Hand-over after the visit to the hill-farm dealers

The customer is a specialist maker of farm aircraft who sells through dealers. They want an electric multirotor drone for heavy lifting on farms: seed, fertiliser, fencing and crates carried to fields that a tractor can't reach. They expect to sell 100 a year.

What it must do:
- Carry 100 kg, strapped on or slung. A 600 mm cube crate must fit underneath while the drone stands on the ground.
- Hover loaded for at least 6 minutes, drawing about 24 kW; the dealers' charging sets are planned on that.
- Stay controllable and land if one motor stops.
- Take off from a 5 m round pad, blade tips included.
- Travel on a farm trailer within 1.75 x 1.75 m and 1.4 m high. The operator makes it ready without tools.
- Weigh no more than 115 kg with batteries, without load.
- Survive a landing at twice its loaded weight with nothing bent.
- Work in field dust, fertiliser dust and drizzle.
- Warn of obstacles ahead and behind, and give the pilot a forward view and a steerable camera.

It must take the battery that the dealers already stock: 66.6 V, 32 Ah, 13.5 kg, in a hard case with a body of 255 x 141 x 322 mm and a retaining groove across one broad face. How many we use is up to us. Operators change batteries after every flight.

Dealers do the repairs. They must be able to change a motor, a speed controller or a damaged arm with hand tools, without cutting or soldering a lead.

The build cost should stay under 12,000 euros without batteries. Above that the dealers' margin is gone.

The maker has a general metal and plastics shop: lathes, machining centres, sheet cutting and folding, welding, tube bending and powder printing. Moulders, foundries, extruders, rubber and composite firms and board makers are all within a day's drive.

# The design

**How many rotors, and where**

I take a mass of 98.6 kg with batteries, so take-off is 199 kg. One motor may stop. The rest must then carry everything, with roll, pitch and yaw still in balance. I start from a 1,422 mm folding propeller that turns at 2,400 rpm at most. With eight, each lifts 24.8 kgf (244 N) in hover at 1,780 rpm. Thrust goes with speed squared, so 2,400 rpm gives 444 N, or 45 kgf. With one rotor out, the other seven can share the load so that none carries more than 35 kgf. A six-rotor craft would be some 13 kg lighter, but balance would leave the load to four rotors, at 46 kgf each. So it is eight.

In one plane, eight such discs need their shafts 1,858 mm from the centre, which makes 5.14 m over the tips. The pad is 5 m. Four arms with a rotor above and below each would be compact, but halving the swept area raises hover power by up to 1.41, to 34 kW. I use eight arms and set the motors alternately above and below them. The discs overlap in plan but run 242 mm apart in height. The shafts come in to 1,512 mm and the span to 4,446 mm.

The ideal hover power over 12.7 m2 of disc is 15.4 kW; with losses I allow 24 kW. One battery (2.13 kWh) lasts 5.9 minutes to empty, even with the second one's weight saved, which is too short. Two last 10.7 minutes to empty, or 8.5 with a fifth left in them.

Each motor takes 3 kW. At 90 % efficiency and 186 rad/s that is 14.5 N m. A bought frameless stator of 134 x 25 mm with its magnet ring gives 15 N m lasting and 30 peak, direct on the shaft. Full speed needs 26 N m. The lasting margin is thin. Two 6004 bearings, held both ways, carry the thrust.

**Getting 4.4 m onto a trailer**

If the arms swing level through 90 degrees, their ends still stand 1.16 m from the centre, 2.3 m across. They must fold down. The hinge sits 616 mm out. The pod's nose is about 980 mm from the hinge pin, so the arm axes stand 1,062 mm above the floor, and a folded pod clears the ground by about 45 mm.

The pin goes below the tube. Thrust then presses the joint's upper faces together, and the latch carries only the arm's weight on the ground. At full thrust the moment is 444 N x 0.9 m = 400 N m. Over the 66 mm from pin to upper face that is 6.1 kN, or 60 MPa in double shear on the 8 mm pin. With the pin on top, the latch would have to hold that force.

The outer arm pulls down with about 43 N m, which is 570 N at the latch, 76 mm above the pin. A hand lever drops a hardened roller behind a hook and past dead centre, and a leaf spring catches a pin further along the lever. The roller runs on an eccentric pin, so a fitter can set the clamping to about 1.5 kN whatever the fits add up to. Two friction washers give the hinge a drag of 30 N m. That won't hold the arm level, but it takes most of the energy out of a dropped one. The drag needs a high preload, so the nut must be of class 05; a stainless nut must not take its place.

The blades fold along the arm. Each pulls about 6 kN at full speed, so it turns on a hardened sleeve seated in both clamp and cover. I estimate 160 MPa in it.

**What carries, and what only covers**

The arms are carbon tube, 50 x 46. The worst place is where the inner tube leaves its root: 444 N x 1.1 m over 3,480 mm3 is 140 MPa. Aluminium would stand that, with little in hand against fatigue, but the eight outer tubes alone would weigh 2.6 kg more.

The hub is two 3 mm plates, 58 mm apart, with the arm roots screwed between them. Each root passes 444 N x 1,250 / 61 = 9.1 kN to each plate, through six M6 screws. Carbon plates would save about 2.6 kg. The mass limit has room for that and aluminium costs less, so plates and hatch are laser-cut 7075. The hub's wall closes the box and carries only antennas, sockets and the forward camera, so it can be plastic.

Volume settles the processes. There are 800 pod guards, 1,600 tee halves and 400 corner walls a year, so these are moulded: ASA, with glass-filled nylon for the tees. The hub's panels and the sensor dome, one or two of each, are printed in PA12. Arm roots and motor mounts keep one section along their length, so they are sawn from 6061 extrusions and finished by machining. Hinge sleeves, levers and blade clamps are milled from 7075. Shafts, rollers and eccentric pins are turned from stainless steel.

**Standing, and carrying the load**

Two hoops of 30 x 4 mm 6061 tube make the legs. Each foot takes 487 N when loaded, 279 mm outboard of its clamp: 136 N m over 1,884 mm3 is 72 MPa. T6 yields at about 240, so the hoop lasts to 3.3 times the weight. A bend radius of 120 mm lets us bend it in T6, with no heat treatment.

The payload frame hangs on four posts. The load lies on two rails between stops, or hangs from four M8 eyes rated at 140 kg each. The eyes end 738 mm above the ground. At the crate's top edge there are 726 mm between the legs.

The batteries stand in folded sheet trays on the legs, one on each side. A tray's cheeks guide the pack with 0.7 mm a side. The door slides onto two studs, its lip lies in the pack's groove, and two knurled captive screws lock it by hand.

**Leads, dust and eyes**

Hover draws 360 A, 180 from each pack and 45 an arm. A heavy-copper board in the hub's middle shares it out through eight keyed plugs. Each arm's leads run inside the tubes and cross the hinge in a sheath. Folding draws 56 mm of lead, and two loose turns in the outer tube hold 87. The plugs at both ends of these leads pass the 44 mm mouth of the hinge, so an outer arm comes off whole. Motor and controller have plugs of their own, and the motor's screws are reached through holes in its bell.

A fan blows filtered air into the hub through the floor. Gaskets close it above and a rubber bung closes each arm.

Two radars stand in a dome, one looks down, and a fixed camera faces ahead. The steerable camera is a bought gimbal. Its camera and yoke, 0.32 kg and 10 mm off balance, need 0.03 N m on an axis; its motors give 0.08.

**Order of work**

Floor plate, corner walls and roots come first, then the legs, bays and payload frame, then the electronics. The top plate goes on before any arm is hung; later work inside goes through the 390 mm hatch. The inner tubes are bonded and pinned. Each outer arm is built and run on the bench, then hung on its pin. The wall's four panels and the hatch follow, then blades and batteries.

**Check against the brief**

- Payload 100 kg: met on thrust. Lasting motor torque, 14.5 of 15 N m (14.8 at the higher mass below), is to be tested hot. Gusts and climbs ask more of all eight at once, so stator and magnets must grow from 25 to 30 mm, in a longer bell and wound for the same speed: 15 x 30 / 25 = 18 N m, for some 2.6 kg in all.
- Hover 6 minutes: met by calculation, 8.5 with reserve, or 8.2 at the higher mass below.
- 24 kW: to be tested. Adding up the pieces gives me nearer 103 kg than 98.6, which would make it about 25 kW. Can the dealers' charging sets serve that?
- One motor out: thrust suffices, at 35 of 45 kgf. That takes 20 N m, above the motors' lasting 15, so it must land at once; control is to be tested.
- Pad 5 m: met, 4.45 m.
- Trailer: met, about 1.57 x 1.57 m and 1.25 m high over the whip antennas.
- No tools to make ready: met. Lifting an arm takes (43 + 30) / 0.9 = 81 N at its motor, and latches and blade straps work by hand.
- Crate: met, 600 mm against 738 in height and 726 between the legs.
- Mass 115 kg: met at either figure.
- Landing at twice the weight: the hoops hold 3.3 on all four feet, but only 1.6 on one skid. Must they take that too? Then they need a stronger tube; saddles, tees, skids, bays and payload frame are to be drop-tested.
- Dust and drizzle: to be tested. The lower seams are not sealed, and the motors are open: only their bearings are sealed. Fertiliser corrodes, so windings, iron and magnets must be sealed in resin, and the hub's live board lacquered.
- Dealers' battery: met for the body, 255 x 141 mm in a tray of 256.4 x 142, and both are changed by hand. The brief doesn't give the groove's height, so it must be measured on a pack.
- Forward view and steerable camera: met.
- Obstacles: covered near the level only, and there the upper blades cross the view, 28 mm above the radars' middle. Whether the radars can ignore them is to be tested. The hub hides what lies more than about 20 degrees down ahead and 8 behind. A second pair of radars must look out from below the hub, on the payload frame; their view past a load is to be tested.
- Dealer repairs: met for motor, controller and outer arm. A damaged inner tube is bonded in, so its root is changed with it. On four arms a leg hoop covers two of the root's screws, so both hoops, which the skids tie together, must first be unclamped with the drone propped up.
- Cost: not costed. All pieces and work must be priced against the 12,000 euros before release. Aluminium hub plates, printed panels and hoops without heat treatment serve it.

There is no stop button on the aircraft. The motors are locked from the remote, and the packs are switched off and unplugged. But whoever does that stands among live rotors, so the remote must have a key without which no motor starts, and that person takes it along.

The model that follows has none of this yet: stators, resin and lacquer, radars and key. I hold back its release for all four. With them I expect about 106 kg and 25 kW, 8.1 minutes with reserve, 15.0 N m a motor in hover, 36 kgf and 21 N m with one out, and hoops that hold 3.2 times the weight.

design.py (build123d, millimetres) builds the pieces and their assembly, and ends with product, the parts list, where each made piece names the folder of its shop programs. Its other words: bodies: what moves as one, the first standing still; joins: how the copies of a body hold; joints: a tree, each at 0 in the pose drawn; stops: copies that meet at the end of a range; cables: drawn only; order: each copy with the way it comes from, and how far; show: about six seconds of the product at work; bends: pressed aside as the other moves; carries: the load of its use; yearly: how many are made in a year; spec: the ratings, loads, sizes and flows of such a product; drives: what moves each axis; tools: tool points with their payload; balances: it walks, flies, swims or balances; tolerances: datums, sizes and fits that matter, by piece. Part 1 of 4:

FILE: design.py
"""Eight-rotor heavy-lift drone, transport version: four rotors above the arms, four below, arms that fold down."""
import math

from build123d import *


# ---- layout
SIDES = (1, -1)
HUB_Z = 1062  # arm axes above the floor
ARMS = 8
ARM_ANGLES = [180 / ARMS + 360 / ARMS * k for k in range(ARMS)]  # arms 1, 3, 5 and 7 carry their motor below
HINGE_R, ROTOR_R, PROP_R = 616, 1512, 711
TUBE_D, TUBE_WALL, TUBE_PLAY, GLUE_PLAY = 50, 2, 0.1, 0.2  # play in a slit clamp, and in a bonded seat
CLEAR = {3: 3.4, 4: 4.5, 5: 5.5, 6: 6.6, 8: 9}  # clearance holes, ISO 273 medium
RELIEF = {4: (2.9, 1.4), 5: (3.7, 1.6)}  # diameter and width of a thread's relief, DIN 76 B
TAPPING_CLEAR, TAPPING_PILOT, LEAD_IN = 3.9, 2.8, 0.5
CLOCKING = {3: 3.1, 4: 4.1}  # close holes in the arm tubes: a screw's tip in each sets the roll of hinge and motor
BORE_STOCK = 0.4  # a tube's seat is extruded so much smaller a side, and then bored

# ---- hub
HUB_FACE, HUB_FLAT = 320, 310  # centre to the arm faces, and to the four panels
HUB_GAP, PLATE_T, WALL_T, PLATE_PLAY = 58, 3, 4, 0.3
HUB_IN = HUB_GAP / 2
HUB_OUT = HUB_IN + PLATE_T
RIM_GAP, RIM_SEAL_T = 1.4, 2  # the wall squeezes the seal on the top plate's edge by 30 %
PANEL_HALF, PANEL_PLAY = 78, 0.2
WALL_BOSS_D, WALL_BOSS_IN, PANEL_BOSS_X, CORNER_BOSS_D, CORNER_BOSS_T = 11, 12, 48, 8, 96
LUG_R, LUG_D, LUG_ROOF, ANTENNA_M, ANTENNA_HOLE, STUD_L = 358, 36, 5.5, 8, 8.2, 11
HATCH_D, HATCH_T, HATCH_OPENING, HATCH_EAR_D = 424, 3, 390, 18
RIVET_NUT_HOLE, RIVET_NUT_HEAD, GASKET_ID, GASKET_OD, GASKET_T = 6, 1, 400, 416, 1.5
HATCH_Z = HUB_OUT + RIVET_NUT_HEAD  # the hatch seats on the rivet nuts, and squeezes its gasket by a third
HATCH_SCREWS = [(sx * x, sy * y) for x, y in ((191, 128), (81, 197)) for sx in (1, -1) for sy in (1, -1)]
POST_D, POST_TAP = 12, 14
DOME_Y, DOME_D, DOME_TOP_D, DOME_H, DOME_WALL = -125, 121, 106, 115, 2.5
DOME_FOOT_D, DOME_DECK, DOME_DECK_T, DOME_SCREW_R, DOME_HOLE = 116, 22, 4, 48, 30
DOME_REBATE_D, DOME_REBATE, DOME_GASKET_T, GROMMET_HOLE = 106, 2, 3, 20
RADAR_W, RADAR_T, RADAR_H, RADAR_Y, RADAR_SCREW_X = 56, 14, 70, 11, 22
TERRAIN_Y, TERRAIN_SCREW_X, TERRAIN_H = 278, 22, 18
NOSE_Z, NOSE_SCREW_X = 2, 34
SOCKET_W, SOCKET_H, SOCKET_OUT, PLUG_OUT, POLE_Y = 60, 28, 12, 24, 14
SOCKET_SCREW_X, SOCKET_SEAT, SOCKET_BACK, SOCKET_IN, SIGNAL_D = 36, -12, -15, -18, 7
FAN_Y, FAN_S, FAN_T, FAN_PITCH, FAN_BORE, FAN_HUB = 160, 60, 15, 50, 57, 29
FILTER_S, FILTER_T, FILTER_PAD_T, OUTLET_Y = 64, 6, 4.5, -270
BOARD_FACE, BOARD_T, BOARD_LIFT, BOARD_SCREW, LINER_T = 106, 3.2, 12, 42, 0.5
BOARD_TOP = -HUB_IN + BOARD_LIFT + BOARD_T
ARM_AMPS, PACK_VOLTS = 45, 66.6  # in loaded hover
PLUG_PIN_R, PLUG_PITCH, PLUG_PIN_HOLE, PLUG_END_R, PLUG_W, PLUG_H = 84, 14, 6, 126, 28, 13
INLET_X, INLET_Y, CABLE_LUG_T, CABLE_LUG_L, CABLE_LUG_RISE, LUG_WASHER_T = 96, 12, 3, 42, 6.2, 2
TERMINAL_W, TERMINAL_H, TERMINAL_TAP, TERMINAL_ROWS, TERMINAL_PITCH, TERMINAL_HOLE = 16, 14, 12.5, 6, 2.54, 1.5
TERMINAL_TOP = BOARD_TOP + TERMINAL_H
FEED, FEED_PITCH = (0, -76), 3.96  # JST VH, to the power module
TRAY_W, TRAY_L, TRAY_T, TRAY_LIFT, TRAY_STUD, MODULE_X = 140, 100, 1.5, 15, 8, 48
TRAY_TOP = BOARD_TOP + TRAY_LIFT + TRAY_T
CONTROLLER = (50, 88, 22)
RECEIVER = (41, 51, 13)
POWER_MODULE = (36, 60, 16)
GIMBAL_Y, GIMBAL_DROP, GIMBAL_R, GIMBAL_SCREW = -170, 130, 44, 22
PORT_HOLE, PORT_D, PORT_L = 12, 9, 7  # a sensor's socket reaches through the plate

# ---- arm root
ROOT_START, ROOT_TAPER_END, ROOT_W, ROOT_R, ROOT_BORE = 218, 415, 70, 4, TUBE_D + GLUE_PLAY
ROOT_NOSE = [(26.5, ROOT_TAPER_END), (33, 358, 150), (44.5, 322)]  # radius, place and blend
ROOT_TAP, ROOT_DRILLED = 11, 13.5
ROOT_SCREWS = [(x, y) for x in (228, 262, 296) for y in (27, -27)]  # each face passes 9 kN to its plate at full thrust
ROOT_MOUTH, ROOT_LIP, LIP_PLAY = 48, 2.8, 0.2  # a shoulder stops the tube with its hole under the screw
TUBE_SCREW = (245, 0)  # it goes on through the tube's wall while the glue is wet, and locks the tube
BUNG_D, BUNG_HOLE, BUNG_T, BUNG_SLIT, SHEATH_D = 47, 14, 12, 1, 15

# ---- arm hinge: x from the joint face, outward
SLEEVE_D, FIXED_L, MOVING_L, FIXED_LIP, MOVING_LIP = 56, 86, 75, 16, 8
SLEEVE_BORE, SLEEVE_MOUTH, MOUTH_CHAMFER, GRIP_SCREW_X = TUBE_D + GLUE_PLAY, 44, 1.5, 46
PIN_Z, PIN_D, PIN_PLAY, EAR_R = -38, 8, 0.04, 8.5
PIN_L, PIN_M, PIN_PITCH, PIN_THREAD, PIN_NECK_D, PIN_NECK_L = 40, 6, 1, 11, 4.58, 2.6  # shoulder screw ISO 7379
PIN_RELIEF, PIN_HEAD_D, PIN_HEAD_T, PIN_HEX, PIN_SOCKET = 2, 13, 5.5, 4, 3.3
# The pin's nut is tightened until the arm drags with 30 N m: 6.8 kN on two friction washers. They brake its fall, and hold it folded against 0.7 g.
BRAKE_D, BRAKE_T, BRAKE_PLAY = 16, 1, 0.05
CONE_ID, CONE_OD, CONE_T, CONE_H = 6.4, 14, 1.5, 1.65  # DIN 6796 M6 under the nut, 2 high when free: it keeps the drag as the washers wear
EAR_OUT, EAR_BACK, KNUCKLE_HALF, KNUCKLE_L, FORK_FLOOR = 20.5, 14, 9.5, 26, -27.2
EAR_IN = KNUCKLE_HALF + BRAKE_T + BRAKE_PLAY
FOLD_RANGE, HEEL_HALF, HEEL_DROPS = 88, 7.3, (7, 12)  # the heel lies flat on the fork's floor at the end of the fold
HEEL_OUT, FORK_DEPTH = FORK_FLOOR - PIN_Z - PIN_PLAY, EAR_BACK + 1
HEEL = [(-(HEEL_OUT + drop * math.cos(math.radians(FOLD_RANGE))) / math.sin(math.radians(FOLD_RANGE)), PIN_Z - drop) for drop in HEEL_DROPS]
BUSH_OD, BUSH_L = 10, 10  # two stand 0.5 proud of the knuckle, and carry the friction washers
LUG_HALF, LUG_ROUND, LUG_FRONT, LUG_SILL, RAIL_Z, BLEND_R = 7, 7, 10, 33, 29, 10.5
PIVOT_X, PIVOT_Z, ROLLER_X, LEVER_PIN_D = 20, 38, -16, 6
# The hook is a cam: it draws the joint 1 mm shut, and the roller comes to rest past dead centre, so that the load holds the lever down.
ROLLER_D, ROLLER_BORE, HOOK_R, OVER_CENTRE = 12, 8, 14, 3
# The roller's pin is an eccentric, drawn at mid setting. It takes up the fits and the wear, and is set until the lever shuts with 60 N at its tip:
# the lever's back is then sprung by 0.08, and clamps the joint with 1.5 kN, against 570 N from the arm's weight.
THROW, ECCENTRIC_HEAD_D, ECCENTRIC_STEM_D, ECCENTRIC_M, ECCENTRIC_PLAY, ECCENTRIC_PROUD = 0.5, 10, 6, 5, 0.03, 1
ECCENTRIC_CHAMFER, ECCENTRIC_WASHER_T = 0.3, 1
DRIVER_SLOT, DRIVER_DEPTH = 2, 1.5  # for a screwdriver
LEVER_W, LEVER_UNDER, LEVER_TOP, LEVER_TIP, LEVER_TAIL, FLANK = 28, 46, 51, -122, 10, 50
LEVER_TAPER, LEVER_TIP_W = -92, 19
LEVER_GAP, LEVER_WASHER_T = 0.8, 0.5  # a wave washer on each side of the lug keeps the lever open until a hand shuts it
LEVER_SLOT = 2 * (LUG_HALF + LEVER_GAP)
CATCH_X, CATCH_Z, CATCH_PIN_D, PIN_TIGHT = -80, 37.5, 4, 0.02
CATCH_SCREWS = [(-57, 0), (-65, 0)]
CATCH_T, CATCH_W, CATCH_R, CATCH_START = 0.6, 14, 2.4, -52
CATCH_RUNS, CATCH_TURNS, CATCH_FREE = (22.2, 4.4, 1.2, 1.5), (90, -40, 80), 8  # straights, the bends between them, and the nose's preload
LEVER_RANGE = round(FLANK + math.degrees(math.atan2(LEVER_UNDER - PIVOT_Z, LEVER_TAIL) - math.asin(LUG_ROUND / math.hypot(LEVER_UNDER - PIVOT_Z, LEVER_TAIL))), 1)
LINK_R, LINK_ARMS, LINK_CLIP_W, LINK_Z, LINK_EAR_Z, LINK_EAR_Y, COAX_HOLE = 713, (0, 3), 16, -40, 34, 3.8, 5

# ---- pod: x outward from the motor axis, z toward the propeller
MOUNT_BACK, MOUNT_FRONT, MOUNT_R, DECK_Z, KEEL_Z = -120, 36, 29, 30, -33
MOUNT_EAR_Y, MOUNT_EAR_LOW, MOUNT_EAR_HIGH, SLIT = 43, -10, 12, 2
PINCH_SCREWS = [(x, 35.5) for x in (-104, -42, 20)]
MOUNT_SCREW = (-68, 0)  # it goes on through the tube's wall, so the pod can neither turn nor slide
TIE_X, TIE_W, TIE_T = -156, 16, 3
BASE_SCREWS = [(x, y) for x in (26.5, -26.5) for y in (23, -23)]
ESC_SCREWS = [(-106, y) for y in (23, -23)]
GUARD_SCREWS = [(x, 0) for x in (0, -90)]
GUARD_DRAIN, BASE_DRAINS = (-45, 0), [(x, y) for x in (14, -14) for y in (37, -37)]
ESC_BACK, ESC_FRONT, ESC_HALF, ESC_TOP, ESC_SEAT = -132, -80, 50, 72, 42
# sockets in the speed controller; each has unlike poles, so its plug goes in one way only
SOCKET_DEPTH, PLUG_L = 10, 14
SUPPLY_PLUG, SUPPLY_POLES = (-124, -90, -48, -34), [(8, -116, -39), (7, -98, -39), (4, -107, -45)]  # underneath: plus, minus, CAN
LAMP_PLUG, LAMP_PLUG_S = (-120, 46), 7
PHASE_PLUG, PHASE_POLES, PHASE_Z = (17, 47, 31, 43), [(6, 23), (6, 32), (7, 41)], 37  # toward the motor
GUARD_RIM, GUARD_RIDGE, GUARD_TOP, GUARD_WALL, GUARD_DRAFT, TOP_HOLE = 33, -41, 46, 2.5, 3, 134
GUARD_PLAN = [(104, 0, 50), (23, 81), (-50, 81), (-78, 62), (-138, 60)]  # half of the rim, from its round nose
TOP_PLAN = [(100, 0, 68), (26, 74), (-48, 74), (-76, 58), (-135, 56)]
GUARD_ROOF = [(24, GUARD_RIDGE), (25.5, GUARD_RIDGE + 4), (86, -1)]  # the spine, its step, and the eave
TOP_LIP, TOP_LIP_T, TOP_LIP_PLAY = 2.5, 1.4, 0.3
GUARD_FACET, GUARD_TAIL = [(80, -1), (68.5, GUARD_RIDGE)], -124
LAMP_D, LAMP_HOLE = 40, 6
PILOT_D, PILOT_H, BASE_FLOOR, BASE_TOP, SPOKE_T, POCKET_IN, POCKET_OUT = 50, 2, 36, 85, 4, 25, 45.5
BEARING_D, BEARING_OD, BEARING_W, BEARING_LOW, BEARING_LAND = 20, 42, 12, 42, 26  # 6004
STATOR_ID, STATOR_OD, STATOR_Z, STATOR_H, COIL_OVER, TEETH, MAGNETS, AIR_GAP = 96, 134, 58, 25, 4, 36, 42, 0.6
BELL_D, BELL_ID, BELL_LOW, BELL_SEAM, BELL_TOP, CAP_T = 146, 141, 54, 90, 98, 4
VENTS, VENT_R, VENT_W, VENT_ARC = 6, 58, 9, 36
ACCESS_D = 10  # the base's screws go in through the bell, so a motor is changed whole
FLANGE_D, FLANGE_T, SPIGOT_D, SPIGOT_TOP, RETAINER_T = 48, 6, 16, 104, 4
HUB_SCREWS = [(x, y) for x in (13, -13) for y in (13, -13)]
BLADE_Y, CLAMP_T, CLAMP_HALF, HUB_SCREW_Z, COVER_T = 47, 15, 20, 108, 9.5
# Each blade turns on a hardened sleeve that is seated in both clamp and cover: its 6 kN of pull are taken in double shear, and the cover ties one sleeve to the other.
POST_OD, POST_BORE, POST_SEAT, POST_CHAMFER, POST_TIGHT, POST_PLAY = 14, 8.5, 3, 0.4, 0.03, 0.05
EYE_R, EYE_T, CUFF_L, WASHER_T, BLADE_GAP, BLADE_DRAFT = 17, 14, 30, 1, 0.5, 1.5
TONGUE = [(26, 33, 13.6), (50, 24, 13.6), (80, 12, 7)]  # from the pivot, width and thickness: the cuff runs out into the blade
CLAMP_SLOT, CLAMP_SLOT_Z = (15, 7), 121
DRAG_ID, DRAG_OD, DRAG_T, DRAG_FREE, DRAG_GAP = 14.2, 28, 0.8, 1.8, 1.3  # DIN 2093 C 28 under the cover: 680 N give each blade its drag
BLADE_Z = BELL_TOP + CLAMP_T + WASHER_T + EYE_T / 2
CHEEK_PLAY, DRAG_RECESS_D = 0.1, DRAG_OD + 0.4  # the spring lies in a recess, whose rim closes on the washer: the cheeks bear the blade's flapping
CLAMP_SEAT, WASHER_TOP = BELL_TOP + CLAMP_T, BLADE_Z + EYE_T / 2 + WASHER_T
COVER_Z, DRAG_RECESS = WASHER_TOP + CHEEK_PLAY, DRAG_GAP - CHEEK_PLAY
CLAMP_TOP, POST_L = COVER_Z - 0.3, WASHER_TOP + DRAG_GAP - CLAMP_SEAT + 2 * POST_SEAT  # the cover seats on the sleeves alone
BLADE_RANGE = 91.8
PITCH = 508  # 20 inch
# radius, leading edge, trailing edge, thickness, share of the full pitch
BLADE_ROWS = [(BLADE_Y + CUFF_L, -16, 16, 12.5, 0), (88, -17, 20, 12.3, 0.05), (110, -21, 32, 11.5, 0.22), (140, -26, 49, 10.2, 0.48), (170, -30, 58, 9, 0.7),
              (220, -33, 57, 8, 0.87), (290, -35, 52, 7, 0.97), (370, -34, 47, 6.2, 1), (450, -31, 43, 5.4, 1), (530, -26, 39, 4.6, 1), (600, -19, 36, 4, 1),
              (660, -8, 34, 3.2, 1), (PROP_R, 8, 33, 2.4, 1)]

# ---- landing gear: x outward from the leg, w up along it from the skid
LEG_D, LEG_WALL, HOOP_WALL, LEG_LEAN, LEG_Y = 30, 2, 4, 8, 234
HOOP_R = 4 * LEG_D  # so that the tube is bent hard, in T6
SKID_X, SKID_L, BRACE_W, BUTT = 459, 880, 326, 0.2
FOOT_D, FOOT_L, FOOT_END, FOOT_HOLE, FOOT_BORE = 52, 60, 12, 20, 28.6  # it is stretched over the skid
SADDLE_X, SADDLE_H, SADDLE_T, SADDLE_SCREW, SADDLE_ROW, SPLIT = 180, 19, 24, 23, 6, 0.4  # SPLIT: from a clamp's middle to its joint face
HOOP_Z = HUB_Z - HUB_OUT - SADDLE_H
TEE_RUN, TEE_BRANCH, TEE_WALL, TEE_BOLT, TEE_BOSS_H = 32, 55, 4, 24.5, 12
PEG_AT, PEG_D, PEG_L, PEG_HOLE = 18, 4.6, 4, 5  # from a tube's end
BAY_W, BAY_H, BAY_HALF, BAY_OUT, BAY_T, BAY_PLATE_T = 603, 170, 152, 123, 2.5, 3
BAY_WINDOW = (52, 88, 76, 110)  # middle and size
BAY_SCREW_Y, BAY_SCREW_LOW, BAY_SCREW_HIGH = 144.5, 20, 156
BAY_SCREWS = [(s * BAY_SCREW_Y, w) for s in SIDES for w in (BAY_SCREW_LOW, BAY_SCREW_HIGH)]
DOOR_STUDS, DOOR_SCREWS = BAY_SCREWS[::2], BAY_SCREWS[1::2]
DOOR_T, DOOR_LIP, DOOR_R, CLINCH_HOLE = 2, 14, 4, 5.4
DOOR_STUD_D, DOOR_STUD_L, DOOR_STUD_HEAD, DOOR_STUD_HEAD_T, DOOR_STUD_M, DOOR_STUD_THREAD = 8, 2.5, 12, 3, 4, 6
DOOR_SLIDE, DOOR_SLOT, DOOR_KEYHOLE, HOLDER_HOLE, HOLDER_H = 11, DOOR_STUD_D + 0.5, DOOR_STUD_HEAD + 1, 6.4, 7
STRAP_T, STRAP_SCREW, STRAP_WALL, STRAP_EAR, STRAP_W = 10, 20, 4, 8, (9, 161)
PACK_HALF, PACK_H, PACK_HEAD, PACK_NOSE, PACK_PLAY, PACK_R, PACK_SEAM = 127.5, 324, 46, 42, 0.7, 6, 232
CHEEK_Y, CHEEK_FLARE = PACK_HALF + PACK_PLAY, 10  # the cheeks guide the pack all the way, and turn outward on this radius to lead it in

# ---- payload frame
FRAME_DROP, FRAME_T, FRAME_HALF, FRAME_IN, FRAME_OUT, FRAME_TOE = 282, 6, 190, 110, 144, 88
FRAME_POST, FRAME_POST_D, FRAME_POST_TAP, FRAME_EAR = (198, 68), 16, 22, 52
RAIL_X, RAIL_D, RAIL_WALL, FRAME_SCREW_Y, TOE_SCREW_X, CROSS_T, CROSS_W = 133, 20, 5, 172, 100, 4, 76
STOP_Y, STOP_D, STOP_H, STOP_FLAT, STOP_LAND, STOP_HOLE = 102, 16, 30, 2, 20, 8.5  # a stop on each end of each rail, and a lashing eye under it

UP = (Align.CENTER, Align.CENTER, Align.MIN)
CUT, KEEP = Mode.SUBTRACT, Mode.INTERSECT


# ---------------------------------------------------------------- features that many pieces use
def polar(r, angle, across=0):
    a = math.radians(angle)
    return r * math.cos(a) - across * math.sin(a), r * math.sin(a) + across * math.cos(a)


def rod(d, start, end, mode=Mode.ADD):
    """A round boss, or with CUT a hole, from point to point."""
    way = Vector(end) - Vector(start)
    with Locations(Plane(start, z_dir=way)):
        Cylinder(d / 2, way.length, align=UP, mode=mode)


def holes(d, spots, z0, z1):
    with Locations([(x, y, z0) for x, y in spots]):
        Cylinder(d / 2, z1 - z0, align=UP, mode=CUT)


def block(x0, x1, y0, y1, z0, z1, mode=Mode.ADD):
    with Locations(((x0 + x1) / 2, (y0 + y1) / 2, (z0 + z1) / 2)):
        Box(abs(x1 - x0), abs(y1 - y0), abs(z1 - z0), mode=mode)


def outline(corners, plane=Plane.XY):
    """A face through corners (x, y) or (x, y, radius)."""
    points = [c[:2] for c in corners]
    if sum(a[0] * b[1] - a[1] * b[0] for a, b in zip(points, points[1:] + points[:1])) < 0:
        points.reverse()
    face = Face(Wire.make_polygon(points))
    for x, y, r in (c for c in corners if len(c) > 2):
        face = face.fillet_2d(r, [face.vertices().sort_by_distance((x, y, 0))[0]])
    return plane * face


def turned(profile):
    """Revolves a profile of (radius, z) about the z axis."""
    revolve(outline(profile, Plane.XZ), Axis.Z)


def ring(bore, outside, height):
    with BuildPart() as piece:
        Cylinder(outside / 2, height, align=UP)
        Cylinder(bore / 2, height, align=UP, mode=CUT)
    return piece.part


def threaded_end(m, shoulder, tip):
    """The profile of a turned thread, from its chamfered tip up through the relief to its shoulder."""
    neck, width = RELIEF[m]
    return [(neck / 2, tip), (m / 2, tip + (m - neck) / 2), (m / 2, shoulder - width), (neck / 2, shoulder - width), (neck / 2, shoulder)]


def driver_slot(d, top):
    block(-d, d, -DRIVER_SLOT / 2, DRIVER_SLOT / 2, top - DRIVER_DEPTH, top, CUT)


def both_sides(half):
    return half + [(x, -y, *r) for x, y, *r in reversed(half) if y]


def shifted(points, by):
    """An anticlockwise polygon with every side moved inward."""
    out = []
    for a, b, c in zip(points[-1:] + points[:-1], points, points[1:] + points[:1]):
        n, m = (Vector(p[1] - q[1], q[0] - p[0]).normalized() for p, q in ((a, b), (b, c)))
        move = (n + m) * (by / (1 + n.dot(m)))
        out.append((b[0] + move.X, b[1] + move.Y, *(r - by for r in b[2:])))
    return out


def quarters(spots):
    return [polar(x, a, y) for a in range(0, 360, 90) for x, y in spots]


def round_arms(spots):
    return [polar(x, a, y) for a in ARM_ANGLES for x, y in spots]


def square(half, y=0):
    return [(sx * half, y + sy * half) for sx in SIDES for sy in SIDES]


# ---------------------------------------------------------------- hub
WINDOW_HALF = ROOT_W / 2 + PLATE_PLAY
CORNER_BOSSES = [polar(HUB_FACE - WALL_BOSS_IN, -s * ARM_ANGLES[0], s * CORNER_BOSS_T) for s in SIDES]
CORNER_BOSS_HOLES = [(TAPPING_PILOT, CORNER_BOSSES), (4.6, [(x + 5.8, y) for x, y in CORNER_BOSSES])]  # the second cores the boss out
WALL_SCREWS = quarters([polar(x, 45, y) for x, y in CORNER_BOSSES] + [(HUB_FLAT - WALL_BOSS_IN, s * PANEL_BOSS_X) for s in SIDES])
SADDLES = [(sx * SADDLE_X, sy * LEG_Y) for sx in SIDES for sy in SIDES]
POSTS = [(x - math.copysign(SADDLE_ROW, x), y + s * SADDLE_SCREW) for x, y in SADDLES for s in SIDES]
FRAME_POSTS = [(sx * FRAME_POST[0], sy * FRAME_POST[1]) for sx in SIDES for sy in SIDES]
DOME_SCREWS = [polar(DOME_SCREW_R, a) for a in range(45, 360, 90)]
RADAR_SCREWS = [(sx * RADAR_SCREW_X, sy * RADAR_Y) for sx in SIDES for sy in SIDES]
TERRAIN_SCREWS = [(s * TERRAIN_SCREW_X, TERRAIN_Y) for s in SIDES]
FAN_SCREWS = square(FAN_PITCH / 2, FAN_Y)
INLETS = [polar(INLET_X, angle, s * INLET_Y) for angle in (0, 180) for s in SIDES]  # plus, then minus: the left side is the right one, turned
TERMINAL_PINS = [tuple(TERMINAL_PITCH * (k - (TERMINAL_ROWS - 1) / 2) for k in (i, j)) for i in range(TERMINAL_ROWS) for j in range(TERMINAL_ROWS)]


def hub_plan(inset=0):
    """An octagon with a face square to each arm, and the four corners on the axes cut off for the panels."""
    with BuildSketch() as plan:
        RegularPolygon(HUB_FACE - inset, ARMS, major_radius=False)
        Rectangle(2 * (HUB_FLAT - inset), 2 * (HUB_FLAT - inset), mode=KEEP)
    return plan.sketch


def make_top_plate():
    with BuildPart() as plate:
        extrude(hub_plan(WALL_T + RIM_GAP), PLATE_T)
        holes(HATCH_OPENING, [(0, 0)], 0, PLATE_T)
        holes(CLEAR[6], round_arms(ROOT_SCREWS), 0, PLATE_T)
        holes(CLEAR[5], POSTS, 0, PLATE_T)
        holes(CLEAR[4], round_arms([TUBE_SCREW]), 0, PLATE_T)
        holes(TAPPING_CLEAR, WALL_SCREWS, 0, PLATE_T)
        holes(RIVET_NUT_HOLE, HATCH_SCREWS, 0, PLATE_T)
    return plate.part


def make_bottom_plate():
    with BuildPart() as plate:
        extrude(hub_plan(WALL_T + PLATE_PLAY), PLATE_T)
        holes(CLEAR[6], round_arms(ROOT_SCREWS), 0, PLATE_T)
        holes(CLEAR[5], POSTS, 0, PLATE_T)
        holes(TAPPING_CLEAR, WALL_SCREWS, 0, PLATE_T)
        holes(CLEAR[8], FRAME_POSTS, 0, PLATE_T)
        holes(CLEAR[3], square(BOARD_SCREW) + square(GIMBAL_SCREW, GIMBAL_Y) + TERRAIN_SCREWS, 0, PLATE_T)
        holes(PORT_HOLE, [(0, GIMBAL_Y), (0, TERRAIN_Y)], 0, PLATE_T)
        holes(CLEAR[4], FAN_SCREWS, 0, PLATE_T)
        with BuildSketch():  # the fan's inlet behind the board, and the air's way out ahead of it
            with Locations((0, FAN_Y)), PolarLocations(21.5, 12):
                SlotOverall(14, 5)
            with Locations((0, OUTLET_Y)), GridLocations(0, 8, 1, 5):
                SlotOverall(66, 4)
        extrude(amount=PLATE_T, mode=CUT)
    return plate.part


def make_hatch():
    with BuildPart() as hatch:
        with BuildSketch():
            Circle(HATCH_D / 2)
            for x, y in HATCH_SCREWS:
                add(SlotCenterPoint((0.95 * x, 0.95 * y), (x, y), HATCH_EAR_D, mode=Mode.PRIVATE))
        extrude(amount=HATCH_T)
        holes(CLEAR[4], HATCH_SCREWS, 0, HATCH_T)
        holes(TAPPING_CLEAR, [(x, y + DOME_Y) for x, y in DOME_SCREWS], 0, HATCH_T)
        holes(GROMMET_HOLE, [(0, DOME_Y)], 0, HATCH_T)
    return hatch.part


def make_hatch_gasket():  # drawn at its free thickness
    """The hub is sealed from above and toward the arms. The fan fills it with filtered air, which leaves by the outlet and the seams below."""
    return ring(GASKET_ID, GASKET_OD, GASKET_T)


def make_dome_gasket():  # drawn at its free thickness
    return ring(DOME_REBATE_D + 0.4, DOME_FOOT_D, DOME_GASKET_T)


def lug_body(wall=0, roof=0):
    """The antenna lug's outside, or with walls the room inside it."""
    nose, back = LUG_R + LUG_D / 2 - wall, HUB_FACE + 8
    slope = 0.01 if roof else 0  # the least draft, so that the antenna's nut beds flat under the roof
    side = [*((x, HUB_OUT - roof - slope * (x - LUG_R - ANTENNA_M / 2)) for x in (back, nose)), (nose, 2 + wall / 2), (nose - 30 + wall / 2, 1.1 * wall - HUB_OUT), (back, wall - HUB_OUT)]
    with BuildPart() as lug:
        extrude(outline(both_sides([(nose, LUG_D / 2 - 3 - wall, 12 - wall), (back, LUG_D / 2 + 8 - wall)])), HUB_OUT, both=True)
        extrude(outline(side, Plane.XZ), LUG_D, both=True, mode=KEEP)
    return lug.part


def corner_outside():
    """A quarter of the hub, with its diagonal along x."""
    with BuildPart() as body:
        extrude(hub_plan().rotate(Axis.Z, 45), HUB_OUT, both=True)
        with Locations(Rot(0, 0, -45)):
            block(PANEL_HALF, HUB_FACE, PANEL_HALF, HUB_FACE, -HUB_OUT, HUB_OUT, KEEP)
        add(lug_body())
    return body.part


def corner_moulding():
    with BuildPart() as bosses:
        for x, y in CORNER_BOSSES:
            r = CORNER_BOSS_D / 2
            extrude(outline([(x - r, y + r, r - 0.5), (x - r, y - r, r - 0.5), (x + 20, y - r - 0.6), (x + 20, y + r + 0.6)]), HUB_IN, both=True)
        extrude(outline(both_sides([(HUB_FACE + 25, HUB_IN - 12), (HUB_FACE - 10, HUB_IN - 8)]), Plane.XZ), HUB_FACE, both=True, mode=CUT)
        extrude(hub_plan(1).rotate(Axis.Z, 45), HUB_OUT, both=True, mode=KEEP)
        for d, spots in CORNER_BOSS_HOLES:
            holes(d, spots, -HUB_IN, HUB_IN)
    with BuildPart() as wall:
        add(corner_outside())
        extrude(hub_plan(WALL_T).rotate(Axis.Z, 45), HUB_OUT, both=True, mode=CUT)
        add(lug_body(WALL_T - 0.5, LUG_ROOF), mode=CUT)
        for s in SIDES:  # two ribs keep the antenna's nut from turning
            rib = [(LUG_R - 8, s * 6.9), (LUG_R + 15, s * 6.6), (LUG_R + 15, s * 9), (LUG_R - 8, s * 8.7)]
            extrude(outline(rib, Plane.XY.offset(HUB_OUT - LUG_ROOF - 2.8)), 4)
        for s in SIDES:
            with Locations(Rot(0, 0, s * ARM_ANGLES[0])):
                block(ROOT_START, ROOT_TAPER_END, -WINDOW_HALF, WINDOW_HALF, -HUB_IN - PANEL_PLAY, HUB_IN + PANEL_PLAY, CUT)
        add(bosses.part)
    return wall.part


def make_corner_wall():
    """A quarter of the hub's wall, with the windows of two arms and a hollow antenna lug between them."""
    with BuildPart() as wall:
        add(corner_moulding())
        holes(ANTENNA_HOLE, [(LUG_R, 0)], HUB_OUT - 2 * LUG_ROOF, HUB_OUT)
    return wall.part


def panel_blank():
    """A flat panel of the hub's wall, with two screw bosses that stand between the plates: its outer face lies on x = 0."""
    bosses = [(-WALL_BOSS_IN, s * PANEL_BOSS_X) for s in SIDES]
    with BuildPart() as panel:
        block(-WALL_T, 0, PANEL_PLAY - PANEL_HALF, PANEL_HALF - PANEL_PLAY, -HUB_OUT, HUB_OUT)
        with Locations(bosses):
            Cylinder(WALL_BOSS_D / 2, HUB_GAP)
            Box(WALL_BOSS_IN - 2, WALL_BOSS_D - 3, HUB_GAP, align=(Align.MIN, Align.CENTER, Align.CENTER))
        for s in SIDES:
            holes(TAPPING_PILOT, bosses, s * HUB_IN - 12, s * HUB_IN + 12)
    return panel.part


def make_nose_panel():
    with BuildPart() as panel:
        add(panel_blank())
        rod(PORT_HOLE, (-WALL_T, 0, NOSE_Z), (0, 0, NOSE_Z), CUT)
        for s in SIDES:
            rod(CLEAR[3], (-WALL_T, s * NOSE_SCREW_X, NOSE_Z), (0, s * NOSE_SCREW_X, NOSE_Z), CUT)
    return panel.part


def make_side_panel():
    with BuildPart() as panel:
        add(panel_blank())
        with BuildSketch(Plane.YZ):
            RectangleRounded(SOCKET_W + 2 * PLATE_PLAY, SOCKET_H + 2 * PLATE_PLAY, 8)
        extrude(amount=-WALL_T, mode=CUT)
        for s in SIDES:
            rod(9, (SOCKET_SEAT, s * SOCKET_SCREW_X, 0), (-WALL_T, s * SOCKET_SCREW_X, 0))
            rod(TAPPING_PILOT, (SOCKET_SEAT, s * SOCKET_SCREW_X, 0), (-1.2, s * SOCKET_SCREW_X, 0), CUT)
    return panel.part


def make_tail_panel():
    return panel_blank()


def tapped_post(d, length, m, pitch, depth):
    """A round post with a blind thread in each end."""
    core, drilled = (m - pitch) / 2, depth + 4 * pitch
    end = [(0, drilled + 0.6 * core), (core, drilled), (core, depth), (m / 2, depth), (m / 2, 0), (d / 2 - 0.4, 0), (d / 2, 0.4)]
    with BuildPart() as post:
        turned(end + [(r, length - z) for r, z in reversed(end)])
    return post.part


def make_spacer_post():
    return tapped_post(POST_D, HUB_GAP, 5, 0.8, POST_TAP)


def make_tray():
    with BuildPart() as tray:
        with BuildSketch():
            RectangleRounded(TRAY_W, TRAY_L, 10)
        extrude(amount=TRAY_T)
        holes(CLEAR[3], square(BOARD_SCREW), 0, TRAY_T)
    return tray.part


def make_distribution_board():
    with BuildPart() as board:
        with BuildSketch():
            RegularPolygon(BOARD_FACE, ARMS, major_radius=False)
        extrude(amount=BOARD_T)
        holes(3.2, square(BOARD_SCREW), 0, BOARD_T)
        holes(TERMINAL_HOLE, [(x + u, y + v) for x, y in INLETS for u, v in TERMINAL_PINS], 0, BOARD_T)
        holes(PLUG_PIN_HOLE, round_arms([(PLUG_PIN_R, s * PLUG_PITCH / 2) for s in SIDES]), 0, BOARD_T)
    return board.part


def make_board_liner():
    """Insulates the bottom plate from the live pins above it."""
    with BuildPart() as liner:
        with BuildSketch():
            RegularPolygon(BOARD_FACE + 4, ARMS, major_radius=False)
        extrude(amount=LINER_T)
        holes(8, square(BOARD_SCREW), 0, LINER_T)
    return liner.part


def make_dome_base():
    foot, neck, deck = DOME_FOOT_D / 2, DOME_FOOT_D / 2 - 4, DOME_DECK - DOME_DECK_T
    with BuildPart() as base:
        rebate = [(DOME_REBATE_D / 2, 0), (DOME_REBATE_D / 2, DOME_REBATE), (foot, DOME_REBATE)]
        turned([(neck - 4, 0), *rebate, (foot, 12, 3), (neck, 14), (neck, DOME_DECK), (DOME_HOLE / 2, DOME_DECK), (DOME_HOLE / 2, deck), (neck - 4, deck)])
        for x, y in DOME_SCREWS:
            rod(9, (x, y, 0), (x, y, deck))
        holes(TAPPING_CLEAR, DOME_SCREWS, 0, DOME_DECK)
        holes(CLEAR[3], RADAR_SCREWS, deck, DOME_DECK)
    return base.part


def make_dome():
    low, high, skirt, neck = DOME_D / 2, DOME_TOP_D / 2, DOME_DECK - 3, DOME_FOOT_D / 2 - 4 + PLATE_PLAY
    with BuildPart() as dome:
        turned([(neck, skirt), (low, skirt, 4), (high, DOME_H - 3, 7), (20, DOME_H), (0, DOME_H), (0, DOME_H - DOME_WALL), (20, DOME_H - DOME_WALL),
                (high - DOME_WALL, DOME_H - 3 - DOME_WALL, 4.5), (low - DOME_WALL - 0.8, skirt + 9), (neck, skirt + 5)])
        with PolarLocations(DOME_SCREW_R, len(DOME_SCREWS), 45):
            block(-4.5, 10, -4.5, 4.5, DOME_DECK, DOME_DECK + 13)
        holes(TAPPING_PILOT, DOME_SCREWS, DOME_DECK, DOME_DECK + 13)
    return dome.part


# ---------------------------------------------------------------- arm
INNER_TUBE_START = round(ROOT_START + ROOT_LIP + LIP_PLAY)
INNER_TUBE_L = HINGE_R - FIXED_LIP - INNER_TUBE_START
TUBE_START = HINGE_R + MOVING_LIP
TUBE_L = ROTOR_R + MOUNT_FRONT - TUBE_START


def root_section():
    with BuildSketch(Plane.YZ.offset(ROOT_START)) as section:
        RectangleRounded(ROOT_W, HUB_GAP, ROOT_R)
        Circle(ROOT_MOUTH / 2, mode=CUT)
    return section.sketch


def make_arm_root():
    """A block between the plates, whose nose is turned so that it flows into the tube."""
    with BuildPart() as root:
        extrude(root_section(), ROOT_TAPER_END - ROOT_START, dir=(1, 0, 0))
        nose = [(x, r, *blend) for r, x, *blend in ROOT_NOSE]
        revolve(outline([(ROOT_TAPER_END, 0), *nose, (ROOT_START, nose[-1][1]), (ROOT_START, 0)]), Axis.X, mode=KEEP)
        rod(ROOT_BORE, (ROOT_START + ROOT_LIP, 0, 0), (ROOT_TAPER_END, 0, 0), CUT)
        with Locations(Plane((ROOT_TAPER_END, 0, 0), z_dir=(-1, 0, 0))):
            Cone(ROOT_BORE / 2 + LEAD_IN, ROOT_BORE / 2, LEAD_IN, align=UP, mode=CUT)
        for s in SIDES:
            for d, depth in ((6, ROOT_TAP), (5, ROOT_DRILLED)):
                for x, y in ROOT_SCREWS:
                    rod(d, (x, y, s * HUB_IN), (x, y, s * (HUB_IN - depth)), CUT)
        holes(4, [TUBE_SCREW], 0, HUB_IN)
    return root.part


def make_cable_bung():  # drawn at its free size
    """Shuts the inner tube, and grips the leads' sheath. It is slit: it opens round the finished harness, and is curled to pass the fixed sleeve's lip,
    in or out, while the arm is folded. The tube presses the slit shut, and the lip takes the leads' pull."""
    with BuildPart() as bung:
        add(ring(BUNG_HOLE, BUNG_D, BUNG_T))
        block(0, BUNG_D, -BUNG_SLIT / 2, BUNG_SLIT / 2, 0, BUNG_T, CUT)
    return bung.part


def sleeve_section(half=None, to=None, blend=BLEND_R):
    """The sleeve's section, with a rail of that half width that runs up or down to z = to."""
    with BuildSketch(Plane.YZ) as section:
        Circle(SLEEVE_D / 2)
        with Locations((0, to / 2)):
            Rectangle(2 * half, abs(to))
        fillet([v for v in section.vertices() if abs(abs(v.X) - half) < 0.01 and abs(v.Y) < SLEEVE_D / 2], blend)
    return section.sketch


def rail(section, profile, x0, x1):
    """That section from x0 to x1, cut to a profile as seen from the side."""
    with BuildPart() as lug:
        extrude(section.moved(Pos(x0, 0, 0)), x1 - x0, dir=(1, 0, 0))
        extrude(profile, SLEEVE_D, both=True, mode=KEEP)
    return lug.part


def sleeve_bore(way, lip, length):
    rod(SLEEVE_MOUTH, (0, 0, 0), (way * length, 0, 0), CUT)
    rod(SLEEVE_BORE, (way * lip, 0, 0), (way * length, 0, 0), CUT)
    with Locations(Plane((0, 0, 0), z_dir=(way, 0, 0))):  # the leads' sheath bends past this edge when the arm is folded
        Cone(SLEEVE_MOUTH / 2 + MOUTH_CHAMFER, SLEEVE_MOUTH / 2, MOUTH_CHAMFER, align=UP, mode=CUT)
    with Locations(Plane((way * length, 0, 0), z_dir=(-way, 0, 0))):  # lead-in
        Cone(SLEEVE_BORE / 2 + LEAD_IN, SLEEVE_BORE / 2, LEAD_IN, align=UP, mode=CUT)
    rod(3, (way * GRIP_SCREW_X, -SLEEVE_D, 0), (way * GRIP_SCREW_X, SLEEVE_D, 0), CUT)


def hook_centre():
    """On the line from the lever's pivot through the roller at dead centre, and so far along it that the shut roller lies on the hook."""
    reach, past = PIVOT_X - ROLLER_X, math.radians(OVER_CENTRE)
    along = reach * math.cos(past) - math.sqrt((HOOK_R + ROLLER_D / 2) ** 2 - (reach * math.sin(past)) ** 2)
    return PIVOT_X - along * math.cos(past), PIVOT_Z + along * math.sin(past)


def make_fixed_sleeve():
    x, z = hook_centre()
    with BuildSketch(Plane.XZ) as top:
        with Locations((x, z)):
            Circle(HOOK_R)
        add(outline([(-FIXED_L, 0), (0, 0), (0, LEVER_UNDER), (-FIXED_L, LEVER_UNDER)]), mode=KEEP)
        add(outline([(-FIXED_L, 0), (0, 0), (0, RAIL_Z), (-FIXED_L, RAIL_Z)]))
        fillet(top.vertices().sort_by_distance((x - HOOK_R, RAIL_Z))[0], 4.2)
        fillet(top.vertices().sort_by_distance((x - HOOK_R, LEVER_UNDER))[0], 3)
    crown = PIN_Z + EAR_R
    ear = outline([(-EAR_BACK, 0), (0, 0), (0, crown), (3.5, crown), (EAR_R, crown - 5), (EAR_R, PIN_Z - EAR_R, 8), (-EAR_BACK, PIN_Z - EAR_R, 8)], Plane.XZ)
    with BuildPart() as sleeve:
        rod(SLEEVE_D, (-FIXED_L, 0, 0), (0, 0, 0))
        add(rail(sleeve_section(LUG_HALF, LEVER_TOP), top.sketch, -FIXED_L, 0))
        add(rail(sleeve_section(EAR_OUT, PIN_Z - EAR_R - 1), ear, -EAR_BACK, EAR_R))
        fork = [(-EAR_IN, PIN_Z - 20), (EAR_IN, PIN_Z - 20), (EAR_IN, FORK_FLOOR, 3.1), (-EAR_IN, FORK_FLOOR, 3.1)]
        extrude(outline(fork, Plane.YZ), FORK_DEPTH, both=True, mode=CUT)
        sleeve_bore(-1, FIXED_LIP, FIXED_L)
        rod(PIN_D, (0, -EAR_OUT, PIN_Z), (0, EAR_OUT, PIN_Z), CUT)
        holes(3, CATCH_SCREWS, 0, RAIL_Z)
    return sleeve.part


FLANK_TOP = PIVOT_X + LUG_ROUND * math.tan(math.radians(FLANK / 2))
LUG_END, LUG_BORE = FLANK_TOP + 10, LEVER_PIN_D + 0.05


def make_moving_sleeve():
    crown, top = PIN_Z + EAR_R, PIVOT_Z + LUG_ROUND
    lug = outline([(0, 0), (LUG_END, 0), (LUG_END, top - 10 * math.tan(math.radians(FLANK))), (FLANK_TOP, top, LUG_ROUND),
                   (LUG_FRONT, top, 5), (LUG_FRONT, LUG_SILL, 6.2), (0, LUG_SILL)], Plane.XZ)
    knuckle = outline([(0, 0), (0, crown), (-3.5, crown), (-EAR_R, crown - 5), *HEEL, (4, PIN_Z - 10, 10), (KNUCKLE_L, crown - 1.5), (KNUCKLE_L, 0)], Plane.XZ)
    with BuildPart() as sleeve:
        rod(SLEEVE_D, (0, 0, 0), (MOVING_L, 0, 0))
        add(rail(sleeve_section(LUG_HALF, LEVER_TOP), lug, 0, LUG_END))
        add(rail(sleeve_section(KNUCKLE_HALF, PIN_Z - 15, 4.2), knuckle, -EAR_BACK, KNUCKLE_L))
        for s in SIDES:  # the heel is narrower than the fork's flat floor
            block(-EAR_BACK, -EAR_R, s * HEEL_HALF, s * EAR_IN, PIN_Z - 15, crown, CUT)
        sleeve_bore(1, MOVING_LIP, MOVING_L)
        rod(BUSH_OD, (0, -KNUCKLE_HALF, PIN_Z), (0, KNUCKLE_HALF, PIN_Z), CUT)
        rod(LUG_BORE, (PIVOT_X, -LUG_HALF, PIVOT_Z), (PIVOT_X, LUG_HALF, PIVOT_Z), CUT)
    return sleeve.part


LEVER_PINS = [(LEVER_PIN_D, PIVOT_X, PIVOT_Z), (CATCH_PIN_D, CATCH_X, CATCH_Z)]
ECCENTRIC_Z, LEVER_CHEEK = PIVOT_Z + THROW, (LEVER_W - LEVER_SLOT) / 2


def make_latch_lever():
    """Its back is arched between pivot and roller, and is the latch's spring."""
    tail, low, waist = PIVOT_X + LEVER_TAIL, ECCENTRIC_Z - 8, LEVER_UNDER - 3
    side = [(tail, LEVER_TOP, 1.5), (LEVER_TIP, LEVER_TOP, 1), (LEVER_TIP, LEVER_TOP - 3.5, 1),
            (CATCH_X - 10, waist, 5.5), (CATCH_X - 5, low + 2, 4), (CATCH_X + 5, low + 2, 4), (CATCH_X + 12, waist, 5.5),
            (ROLLER_X - 12, waist, 5.5), (ROLLER_X - 7, low, 7), (ROLLER_X + 7, low, 7), (ROLLER_X + 10, waist, 5.5),
            (PIVOT_X - 12, waist, 5.5), (PIVOT_X - 9, low, 5), (PIVOT_X + 3, low, 5.5), (tail, LEVER_UNDER - 1)]
    with BuildPart() as lever:
        extrude(outline(side, Plane.XZ), LEVER_W / 2, both=True)
        extrude(outline(both_sides([(tail, LEVER_W / 2), (LEVER_TAPER, LEVER_W / 2), (LEVER_TIP, LEVER_TIP_W / 2)])), LEVER_TOP, mode=KEEP)
        block(LEVER_TIP, tail, -LEVER_SLOT / 2, LEVER_SLOT / 2, 0, LEVER_UNDER, CUT)
        for d, x, z in LEVER_PINS:
            rod(d - PIN_TIGHT, (x, -LEVER_W, z), (x, LEVER_W, z), CUT)
        for d, s in zip((ECCENTRIC_HEAD_D, ECCENTRIC_STEM_D), SIDES):
            rod(d, (ROLLER_X, 0, ECCENTRIC_Z), (ROLLER_X, s * LEVER_W, ECCENTRIC_Z), CUT)
    return lever.part


ROLLER_L = LEVER_SLOT - 0.4
ECCENTRIC_D, ECCENTRIC_TOP = ROLLER_BORE - PIN_PLAY, LEVER_SLOT + LEVER_CHEEK + ECCENTRIC_PROUD
ECCENTRIC_STEP, ECCENTRIC_TIP = RELIEF[ECCENTRIC_M][1] + 0.2 - LEVER_CHEEK, -LEVER_CHEEK - ECCENTRIC_WASHER_T - 7
_head, _stem = ((d - ECCENTRIC_PLAY) / 2 for d in (ECCENTRIC_HEAD_D, ECCENTRIC_STEM_D))
ECCENTRIC_STEM = [(ECCENTRIC_M / 2, ECCENTRIC_STEP), (_stem, ECCENTRIC_STEP + _stem - ECCENTRIC_M / 2), (_stem, 0)]
ECCENTRIC_HEAD = [(_head - ECCENTRIC_CHAMFER, LEVER_SLOT), (_head, LEVER_SLOT + ECCENTRIC_CHAMFER), (_head, ECCENTRIC_TOP)]


def make_latch_roller():
    with BuildPart() as roller:
        turned([(ROLLER_BORE / 2, 0), (ROLLER_D / 2, 0), (ROLLER_D / 2, ROLLER_L), (ROLLER_BORE / 2, ROLLER_L)])
    return roller.part

def make_eccentric_pin():
    """Head and stem turn in the lever's cheeks, and the roller runs on the eccentric between them. The nut draws its shoulder against one cheek; the slot lies along the throw."""
    with BuildPart() as pin:
        rod(ECCENTRIC_D, (THROW, 0, 0), (THROW, 0, LEVER_SLOT))
        chamfer(pin.edges().group_by(Axis.Z)[0], ECCENTRIC_CHAMFER)
        turned([(0, ECCENTRIC_TIP), *threaded_end(ECCENTRIC_M, ECCENTRIC_STEP, ECCENTRIC_TIP), *ECCENTRIC_STEM, (0, 0)])
        turned([(0, LEVER_SLOT), *ECCENTRIC_HEAD, (0, ECCENTRIC_TOP)])
        driver_slot(ECCENTRIC_HEAD_D, ECCENTRIC_TOP)
    return pin.part


def make_catch_spring():
    """A leaf that stands on the fixed sleeve; its nose lies over the lever's last pin."""
    at, way, radius = Vector(CATCH_START, RAIL_Z + CATCH_T / 2), Vector(-1, 0), CATCH_R + CATCH_T / 2
    with BuildPart() as spring:
        with BuildSketch(Plane.XZ):
            with BuildLine():
                for run, turn in zip(CATCH_RUNS, CATCH_TURNS + (0,)):
                    at = Line(at, at + way * run) @ 1
                    if turn:
                        bend = JernArc(at, way, radius, -turn)
                        at, way = bend @ 1, bend % 1
            trace(line_width=CATCH_T)
        extrude(amount=CATCH_W / 2, both=True)
        holes(CLEAR[3], CATCH_SCREWS, RAIL_Z, RAIL_Z + CATCH_T)
    return spring.part


def make_antenna_clip():
    with BuildPart() as clip:
        rod(TUBE_D + 10, (-LINK_CLIP_W / 2, 0, 0), (LINK_CLIP_W / 2, 0, 0))
        block(-5, 5, -10, LINK_EAR_Y, 0, LINK_EAR_Z + 4.5)
        rod(LINK_CLIP_W - 1, (0, 0, LINK_Z), (0, 0, 0))
        rod(TUBE_D + TUBE_PLAY, (-LINK_CLIP_W, 0, 0), (LINK_CLIP_W, 0, 0), CUT)
        block(-LINK_CLIP_W, LINK_CLIP_W, -0.75, 0.75, 0, TUBE_D, CUT)
        rod(TAPPING_CLEAR, (0, 0, LINK_EAR_Z), (0, LINK_EAR_Y, LINK_EAR_Z), CUT)
        rod(TAPPING_PILOT, (0, 0, LINK_EAR_Z), (0, -10, LINK_EAR_Z), CUT)
        holes(ANTENNA_HOLE, [(0, 0)], LINK_Z, 0)
    return clip.part


# ---------------------------------------------------------------- pod and motor
MOUNT_BORE = TUBE_D + TUBE_PLAY


def mount_section(stock=0):
    with BuildSketch(Plane.YZ) as section:
        Circle(MOUNT_R)
        add(outline([(-MOUNT_R, 0), (MOUNT_R, 0), (MOUNT_R, DECK_Z), (-MOUNT_R, DECK_Z)]))
        add(outline([(0, MOUNT_EAR_LOW), (MOUNT_EAR_Y, MOUNT_EAR_LOW, 2), (MOUNT_EAR_Y, MOUNT_EAR_HIGH, 2), (0, MOUNT_EAR_HIGH)]))
        add(outline([(-14, -20), (-6, KEEL_Z), (6, KEEL_Z), (14, -20)]))
        Circle(MOUNT_BORE / 2 - stock, mode=CUT)
    return section.sketch


DECK_TAP, DECK_DRILLED, RECESS_D = 11, 12.5, PILOT_D + 0.05


def make_motor_mount():
    with BuildPart() as mount:
        extrude(mount_section().moved(Pos(MOUNT_BACK, 0, 0)), MOUNT_FRONT - MOUNT_BACK, dir=(1, 0, 0))
        block(MOUNT_BACK, MOUNT_FRONT, 0, MOUNT_EAR_Y, -SLIT / 2, SLIT / 2, CUT)
        holes(RECESS_D, [(0, 0)], DECK_Z - PILOT_H, DECK_Z)
        holes(5, BASE_SCREWS + ESC_SCREWS, DECK_Z - DECK_TAP, DECK_Z)
        holes(4.2, BASE_SCREWS + ESC_SCREWS, DECK_Z - DECK_DRILLED, DECK_Z)
        holes(CLEAR[5], PINCH_SCREWS, MOUNT_EAR_LOW, 0)
        holes(5, PINCH_SCREWS, 0, MOUNT_EAR_HIGH)
        holes(4, GUARD_SCREWS + [MOUNT_SCREW], KEEL_Z, 0)
        with Locations(Plane((MOUNT_BACK, 0, 0), z_dir=(1, 0, 0))):
            Cone(MOUNT_BORE / 2 + LEAD_IN, MOUNT_BORE / 2, LEAD_IN, align=UP, mode=CUT)
    return mount.part


def guard_body(wall=0):
    """The guard's faceted outside, or with a wall the room inside it."""
    rim, drop = both_sides(GUARD_PLAN), GUARD_RIM - GUARD_RIDGE
    half = GUARD_ROOF + [(GUARD_ROOF[-1][0], 50)]
    roof = half + [(-y, z) for y, z in reversed(half)]
    (nose, nose_z), (chin, _) = GUARD_FACET
    side = [(GUARD_TAIL, GUARD_RIDGE), (chin, GUARD_RIDGE), (chin + (nose - chin) * (50 - GUARD_RIDGE) / (nose_z - GUARD_RIDGE), 50), (GUARD_PLAN[-1][0] - 2, 50)]
    with BuildPart() as body:
        loft([outline(shifted(rim, wall), Plane.XY.offset(GUARD_RIM)),
              outline(shifted(rim, wall + (drop + 1) * math.tan(math.radians(GUARD_DRAFT))), Plane.XY.offset(GUARD_RIDGE - 1))], ruled=True)
        extrude(outline(shifted(roof, wall), Plane.YZ), 150, both=True, mode=KEEP)
        extrude(outline(shifted(side, wall), Plane.XZ), 100, both=True, mode=KEEP)
    return body.part


_facet = Vector(GUARD_FACET[0][0] - GUARD_FACET[1][0], 0, GUARD_FACET[0][1] - GUARD_FACET[1][1])
LAMP = Plane(Vector(GUARD_FACET[1][0], 0, GUARD_RIDGE) + _facet / 2, x_dir=(0, 1, 0), z_dir=(_facet.Z, 0, -_facet.X))


def guard_wells():
    """The two screw wells in the ridge."""
    with BuildPart() as wells:
        with Locations([(x, y, GUARD_RIDGE) for x, y in GUARD_SCREWS]):
            Cone(4.6, 4.3, KEEL_Z - GUARD_WALL - GUARD_RIDGE, align=UP)
    return wells.part


def guard_moulding():
    with BuildPart() as guard:
        add(guard_body())
        add(guard_body(GUARD_WALL), mode=CUT)
        with Locations([(x, y, GUARD_RIDGE + 1) for x, y in GUARD_SCREWS]):
            Cone(7, 6.6, KEEL_Z - GUARD_RIDGE - 1, align=UP)
        add(guard_wells(), mode=CUT)
        holes(CLEAR[4], GUARD_SCREWS + [GUARD_DRAIN], GUARD_RIDGE, KEEL_Z)
        notch = TUBE_D / 2 + 1
        extrude(outline([(notch + 3, GUARD_RIM + 1), (notch - 1, -notch, notch - 1.5), (1 - notch, -notch, notch - 1.5), (-notch - 3, GUARD_RIM + 1)], Plane.YZ.offset(MOUNT_BACK + 5)), -30, mode=CUT)
    return guard.part


def make_pod_guard():
    with BuildPart() as guard:
        add(guard_moulding())
        rod(LAMP_HOLE, LAMP.origin, LAMP.origin - LAMP.z_dir * 5, CUT)
    return guard.part


def top_body(wall=0):
    with BuildPart() as body:
        loft([outline(shifted(both_sides(GUARD_PLAN), 1.3 * wall), Plane.XY.offset(GUARD_RIM)),
              outline(shifted(both_sides(TOP_PLAN), 0.3 * wall), Plane.XY.offset(GUARD_TOP - wall))], ruled=True)
    return body.part


def top_lip_room(by):
    """The guard's plan, drawn in so far, from the foot of the top's lip upward; it narrows on the way for draft."""
    rim = both_sides(GUARD_PLAN)
    with BuildPart() as body:
        loft([outline(shifted(rim, by), Plane.XY.offset(GUARD_RIM - TOP_LIP)), outline(shifted(rim, by + 0.3), Plane.XY.offset(GUARD_TOP))], ruled=True)
    return body.part


def make_pod_top():
    """The chamfered rim round the motor and the controller; its lip lies inside the guard. It is open between the two, so the guard comes off with both in place."""
    lip = GUARD_WALL + TOP_LIP_PLAY
    with BuildPart() as room:
        add(top_body(GUARD_WALL))
        add(top_lip_room(lip + TOP_LIP_T), mode=KEEP)
    with BuildPart() as top:
        extrude(outline(shifted(both_sides(GUARD_PLAN), lip), Plane.XY.offset(GUARD_RIM - TOP_LIP)), TOP_LIP)
        add(top_lip_room(lip + TOP_LIP_T), mode=CUT)
        block(ESC_BACK - 20, GUARD_TAIL, -TOP_HOLE, TOP_HOLE, 0, GUARD_RIM, CUT)  # the lip ends short of the guard's sloping tail
        add(top_body())
        add(room.part, mode=CUT)
        with Locations((0, 0, GUARD_RIM)):
            Cone(TOP_HOLE / 2 + 0.4, TOP_HOLE / 2, GUARD_TOP - GUARD_RIM, align=UP, mode=CUT)
        bay = [(0, ESC_HALF + 1.6), (ESC_BACK - 20, ESC_HALF + 1.6)]
        extrude(outline(both_sides(bay), Plane.XY.offset(GUARD_RIM - TOP_LIP)), GUARD_TOP - GUARD_RIM + TOP_LIP, taper=2, mode=CUT)
    return top.part


# The outer rings are pressed in (N7). The shaft slides through the inner rings (g6), which the retainer clamps; the bearings' C3 play takes up the fit and the spacer's error.
BEARING_HIGH, HOUSING_D, JOURNAL_D = BASE_TOP - BEARING_W, BEARING_OD - 0.02, BEARING_D - 0.015
BASE_BORE = [(BEARING_OD / 2 + 1, DECK_Z - PILOT_H), (BEARING_OD / 2 + 0.5, DECK_Z - PILOT_H + 0.5), (BEARING_OD / 2 + 0.5, BEARING_LOW - 1.5), (HOUSING_D / 2, BEARING_LOW - 0.5),
             (HOUSING_D / 2, BEARING_LOW + BEARING_W), (BEARING_OD / 2 - 2.5, BEARING_LOW + BEARING_W), (BEARING_OD / 2 - 2.5, BEARING_HIGH),
             (HOUSING_D / 2, BEARING_HIGH), (HOUSING_D / 2, BASE_TOP - 0.5), (BEARING_OD / 2 + 0.5, BASE_TOP)]
SEAT_R = STATOR_ID / 2 - 0.025
BASE_OUTSIDE = [(SEAT_R - 0.6, BASE_TOP), (SEAT_R, BASE_TOP - 0.6), (SEAT_R, STATOR_Z), (SEAT_R + 2.5, STATOR_Z), (SEAT_R + 2.5, STATOR_Z - 3), (SEAT_R, STATOR_Z - 5.5),
                (SEAT_R, DECK_Z), (PILOT_D / 2, DECK_Z), (PILOT_D / 2, DECK_Z - PILOT_H + 0.6), (PILOT_D / 2 - 0.4, DECK_Z - PILOT_H + 0.2)]
BASE_BORE[:2] = [(r, z + 0.2) for r, z in BASE_BORE[:2]]  # the pilot stops short of its recess


def base_pockets():
    with BuildSketch(Plane.XY.offset(BASE_FLOOR)) as pockets:
        Circle(POCKET_OUT)
        Circle(POCKET_IN, mode=CUT)
        Rectangle(STATOR_ID, SPOKE_T, mode=CUT)
        Rectangle(SPOKE_T, STATOR_ID, mode=CUT)
        fillet(pockets.vertices(), 8.3)
    return pockets.sketch


def make_motor_base():
    with BuildPart() as base:
        turned(BASE_BORE + BASE_OUTSIDE)
        extrude(base_pockets(), BASE_TOP, mode=CUT)
        holes(CLEAR[5], BASE_SCREWS + BASE_DRAINS, DECK_Z, BASE_FLOOR)
    return base.part


CAP_UNDER = BELL_TOP - CAP_T
SHAFT_END, SHAFT_TAP, SHAFT_HOLLOW = BEARING_LOW + 0.3, 18, 11
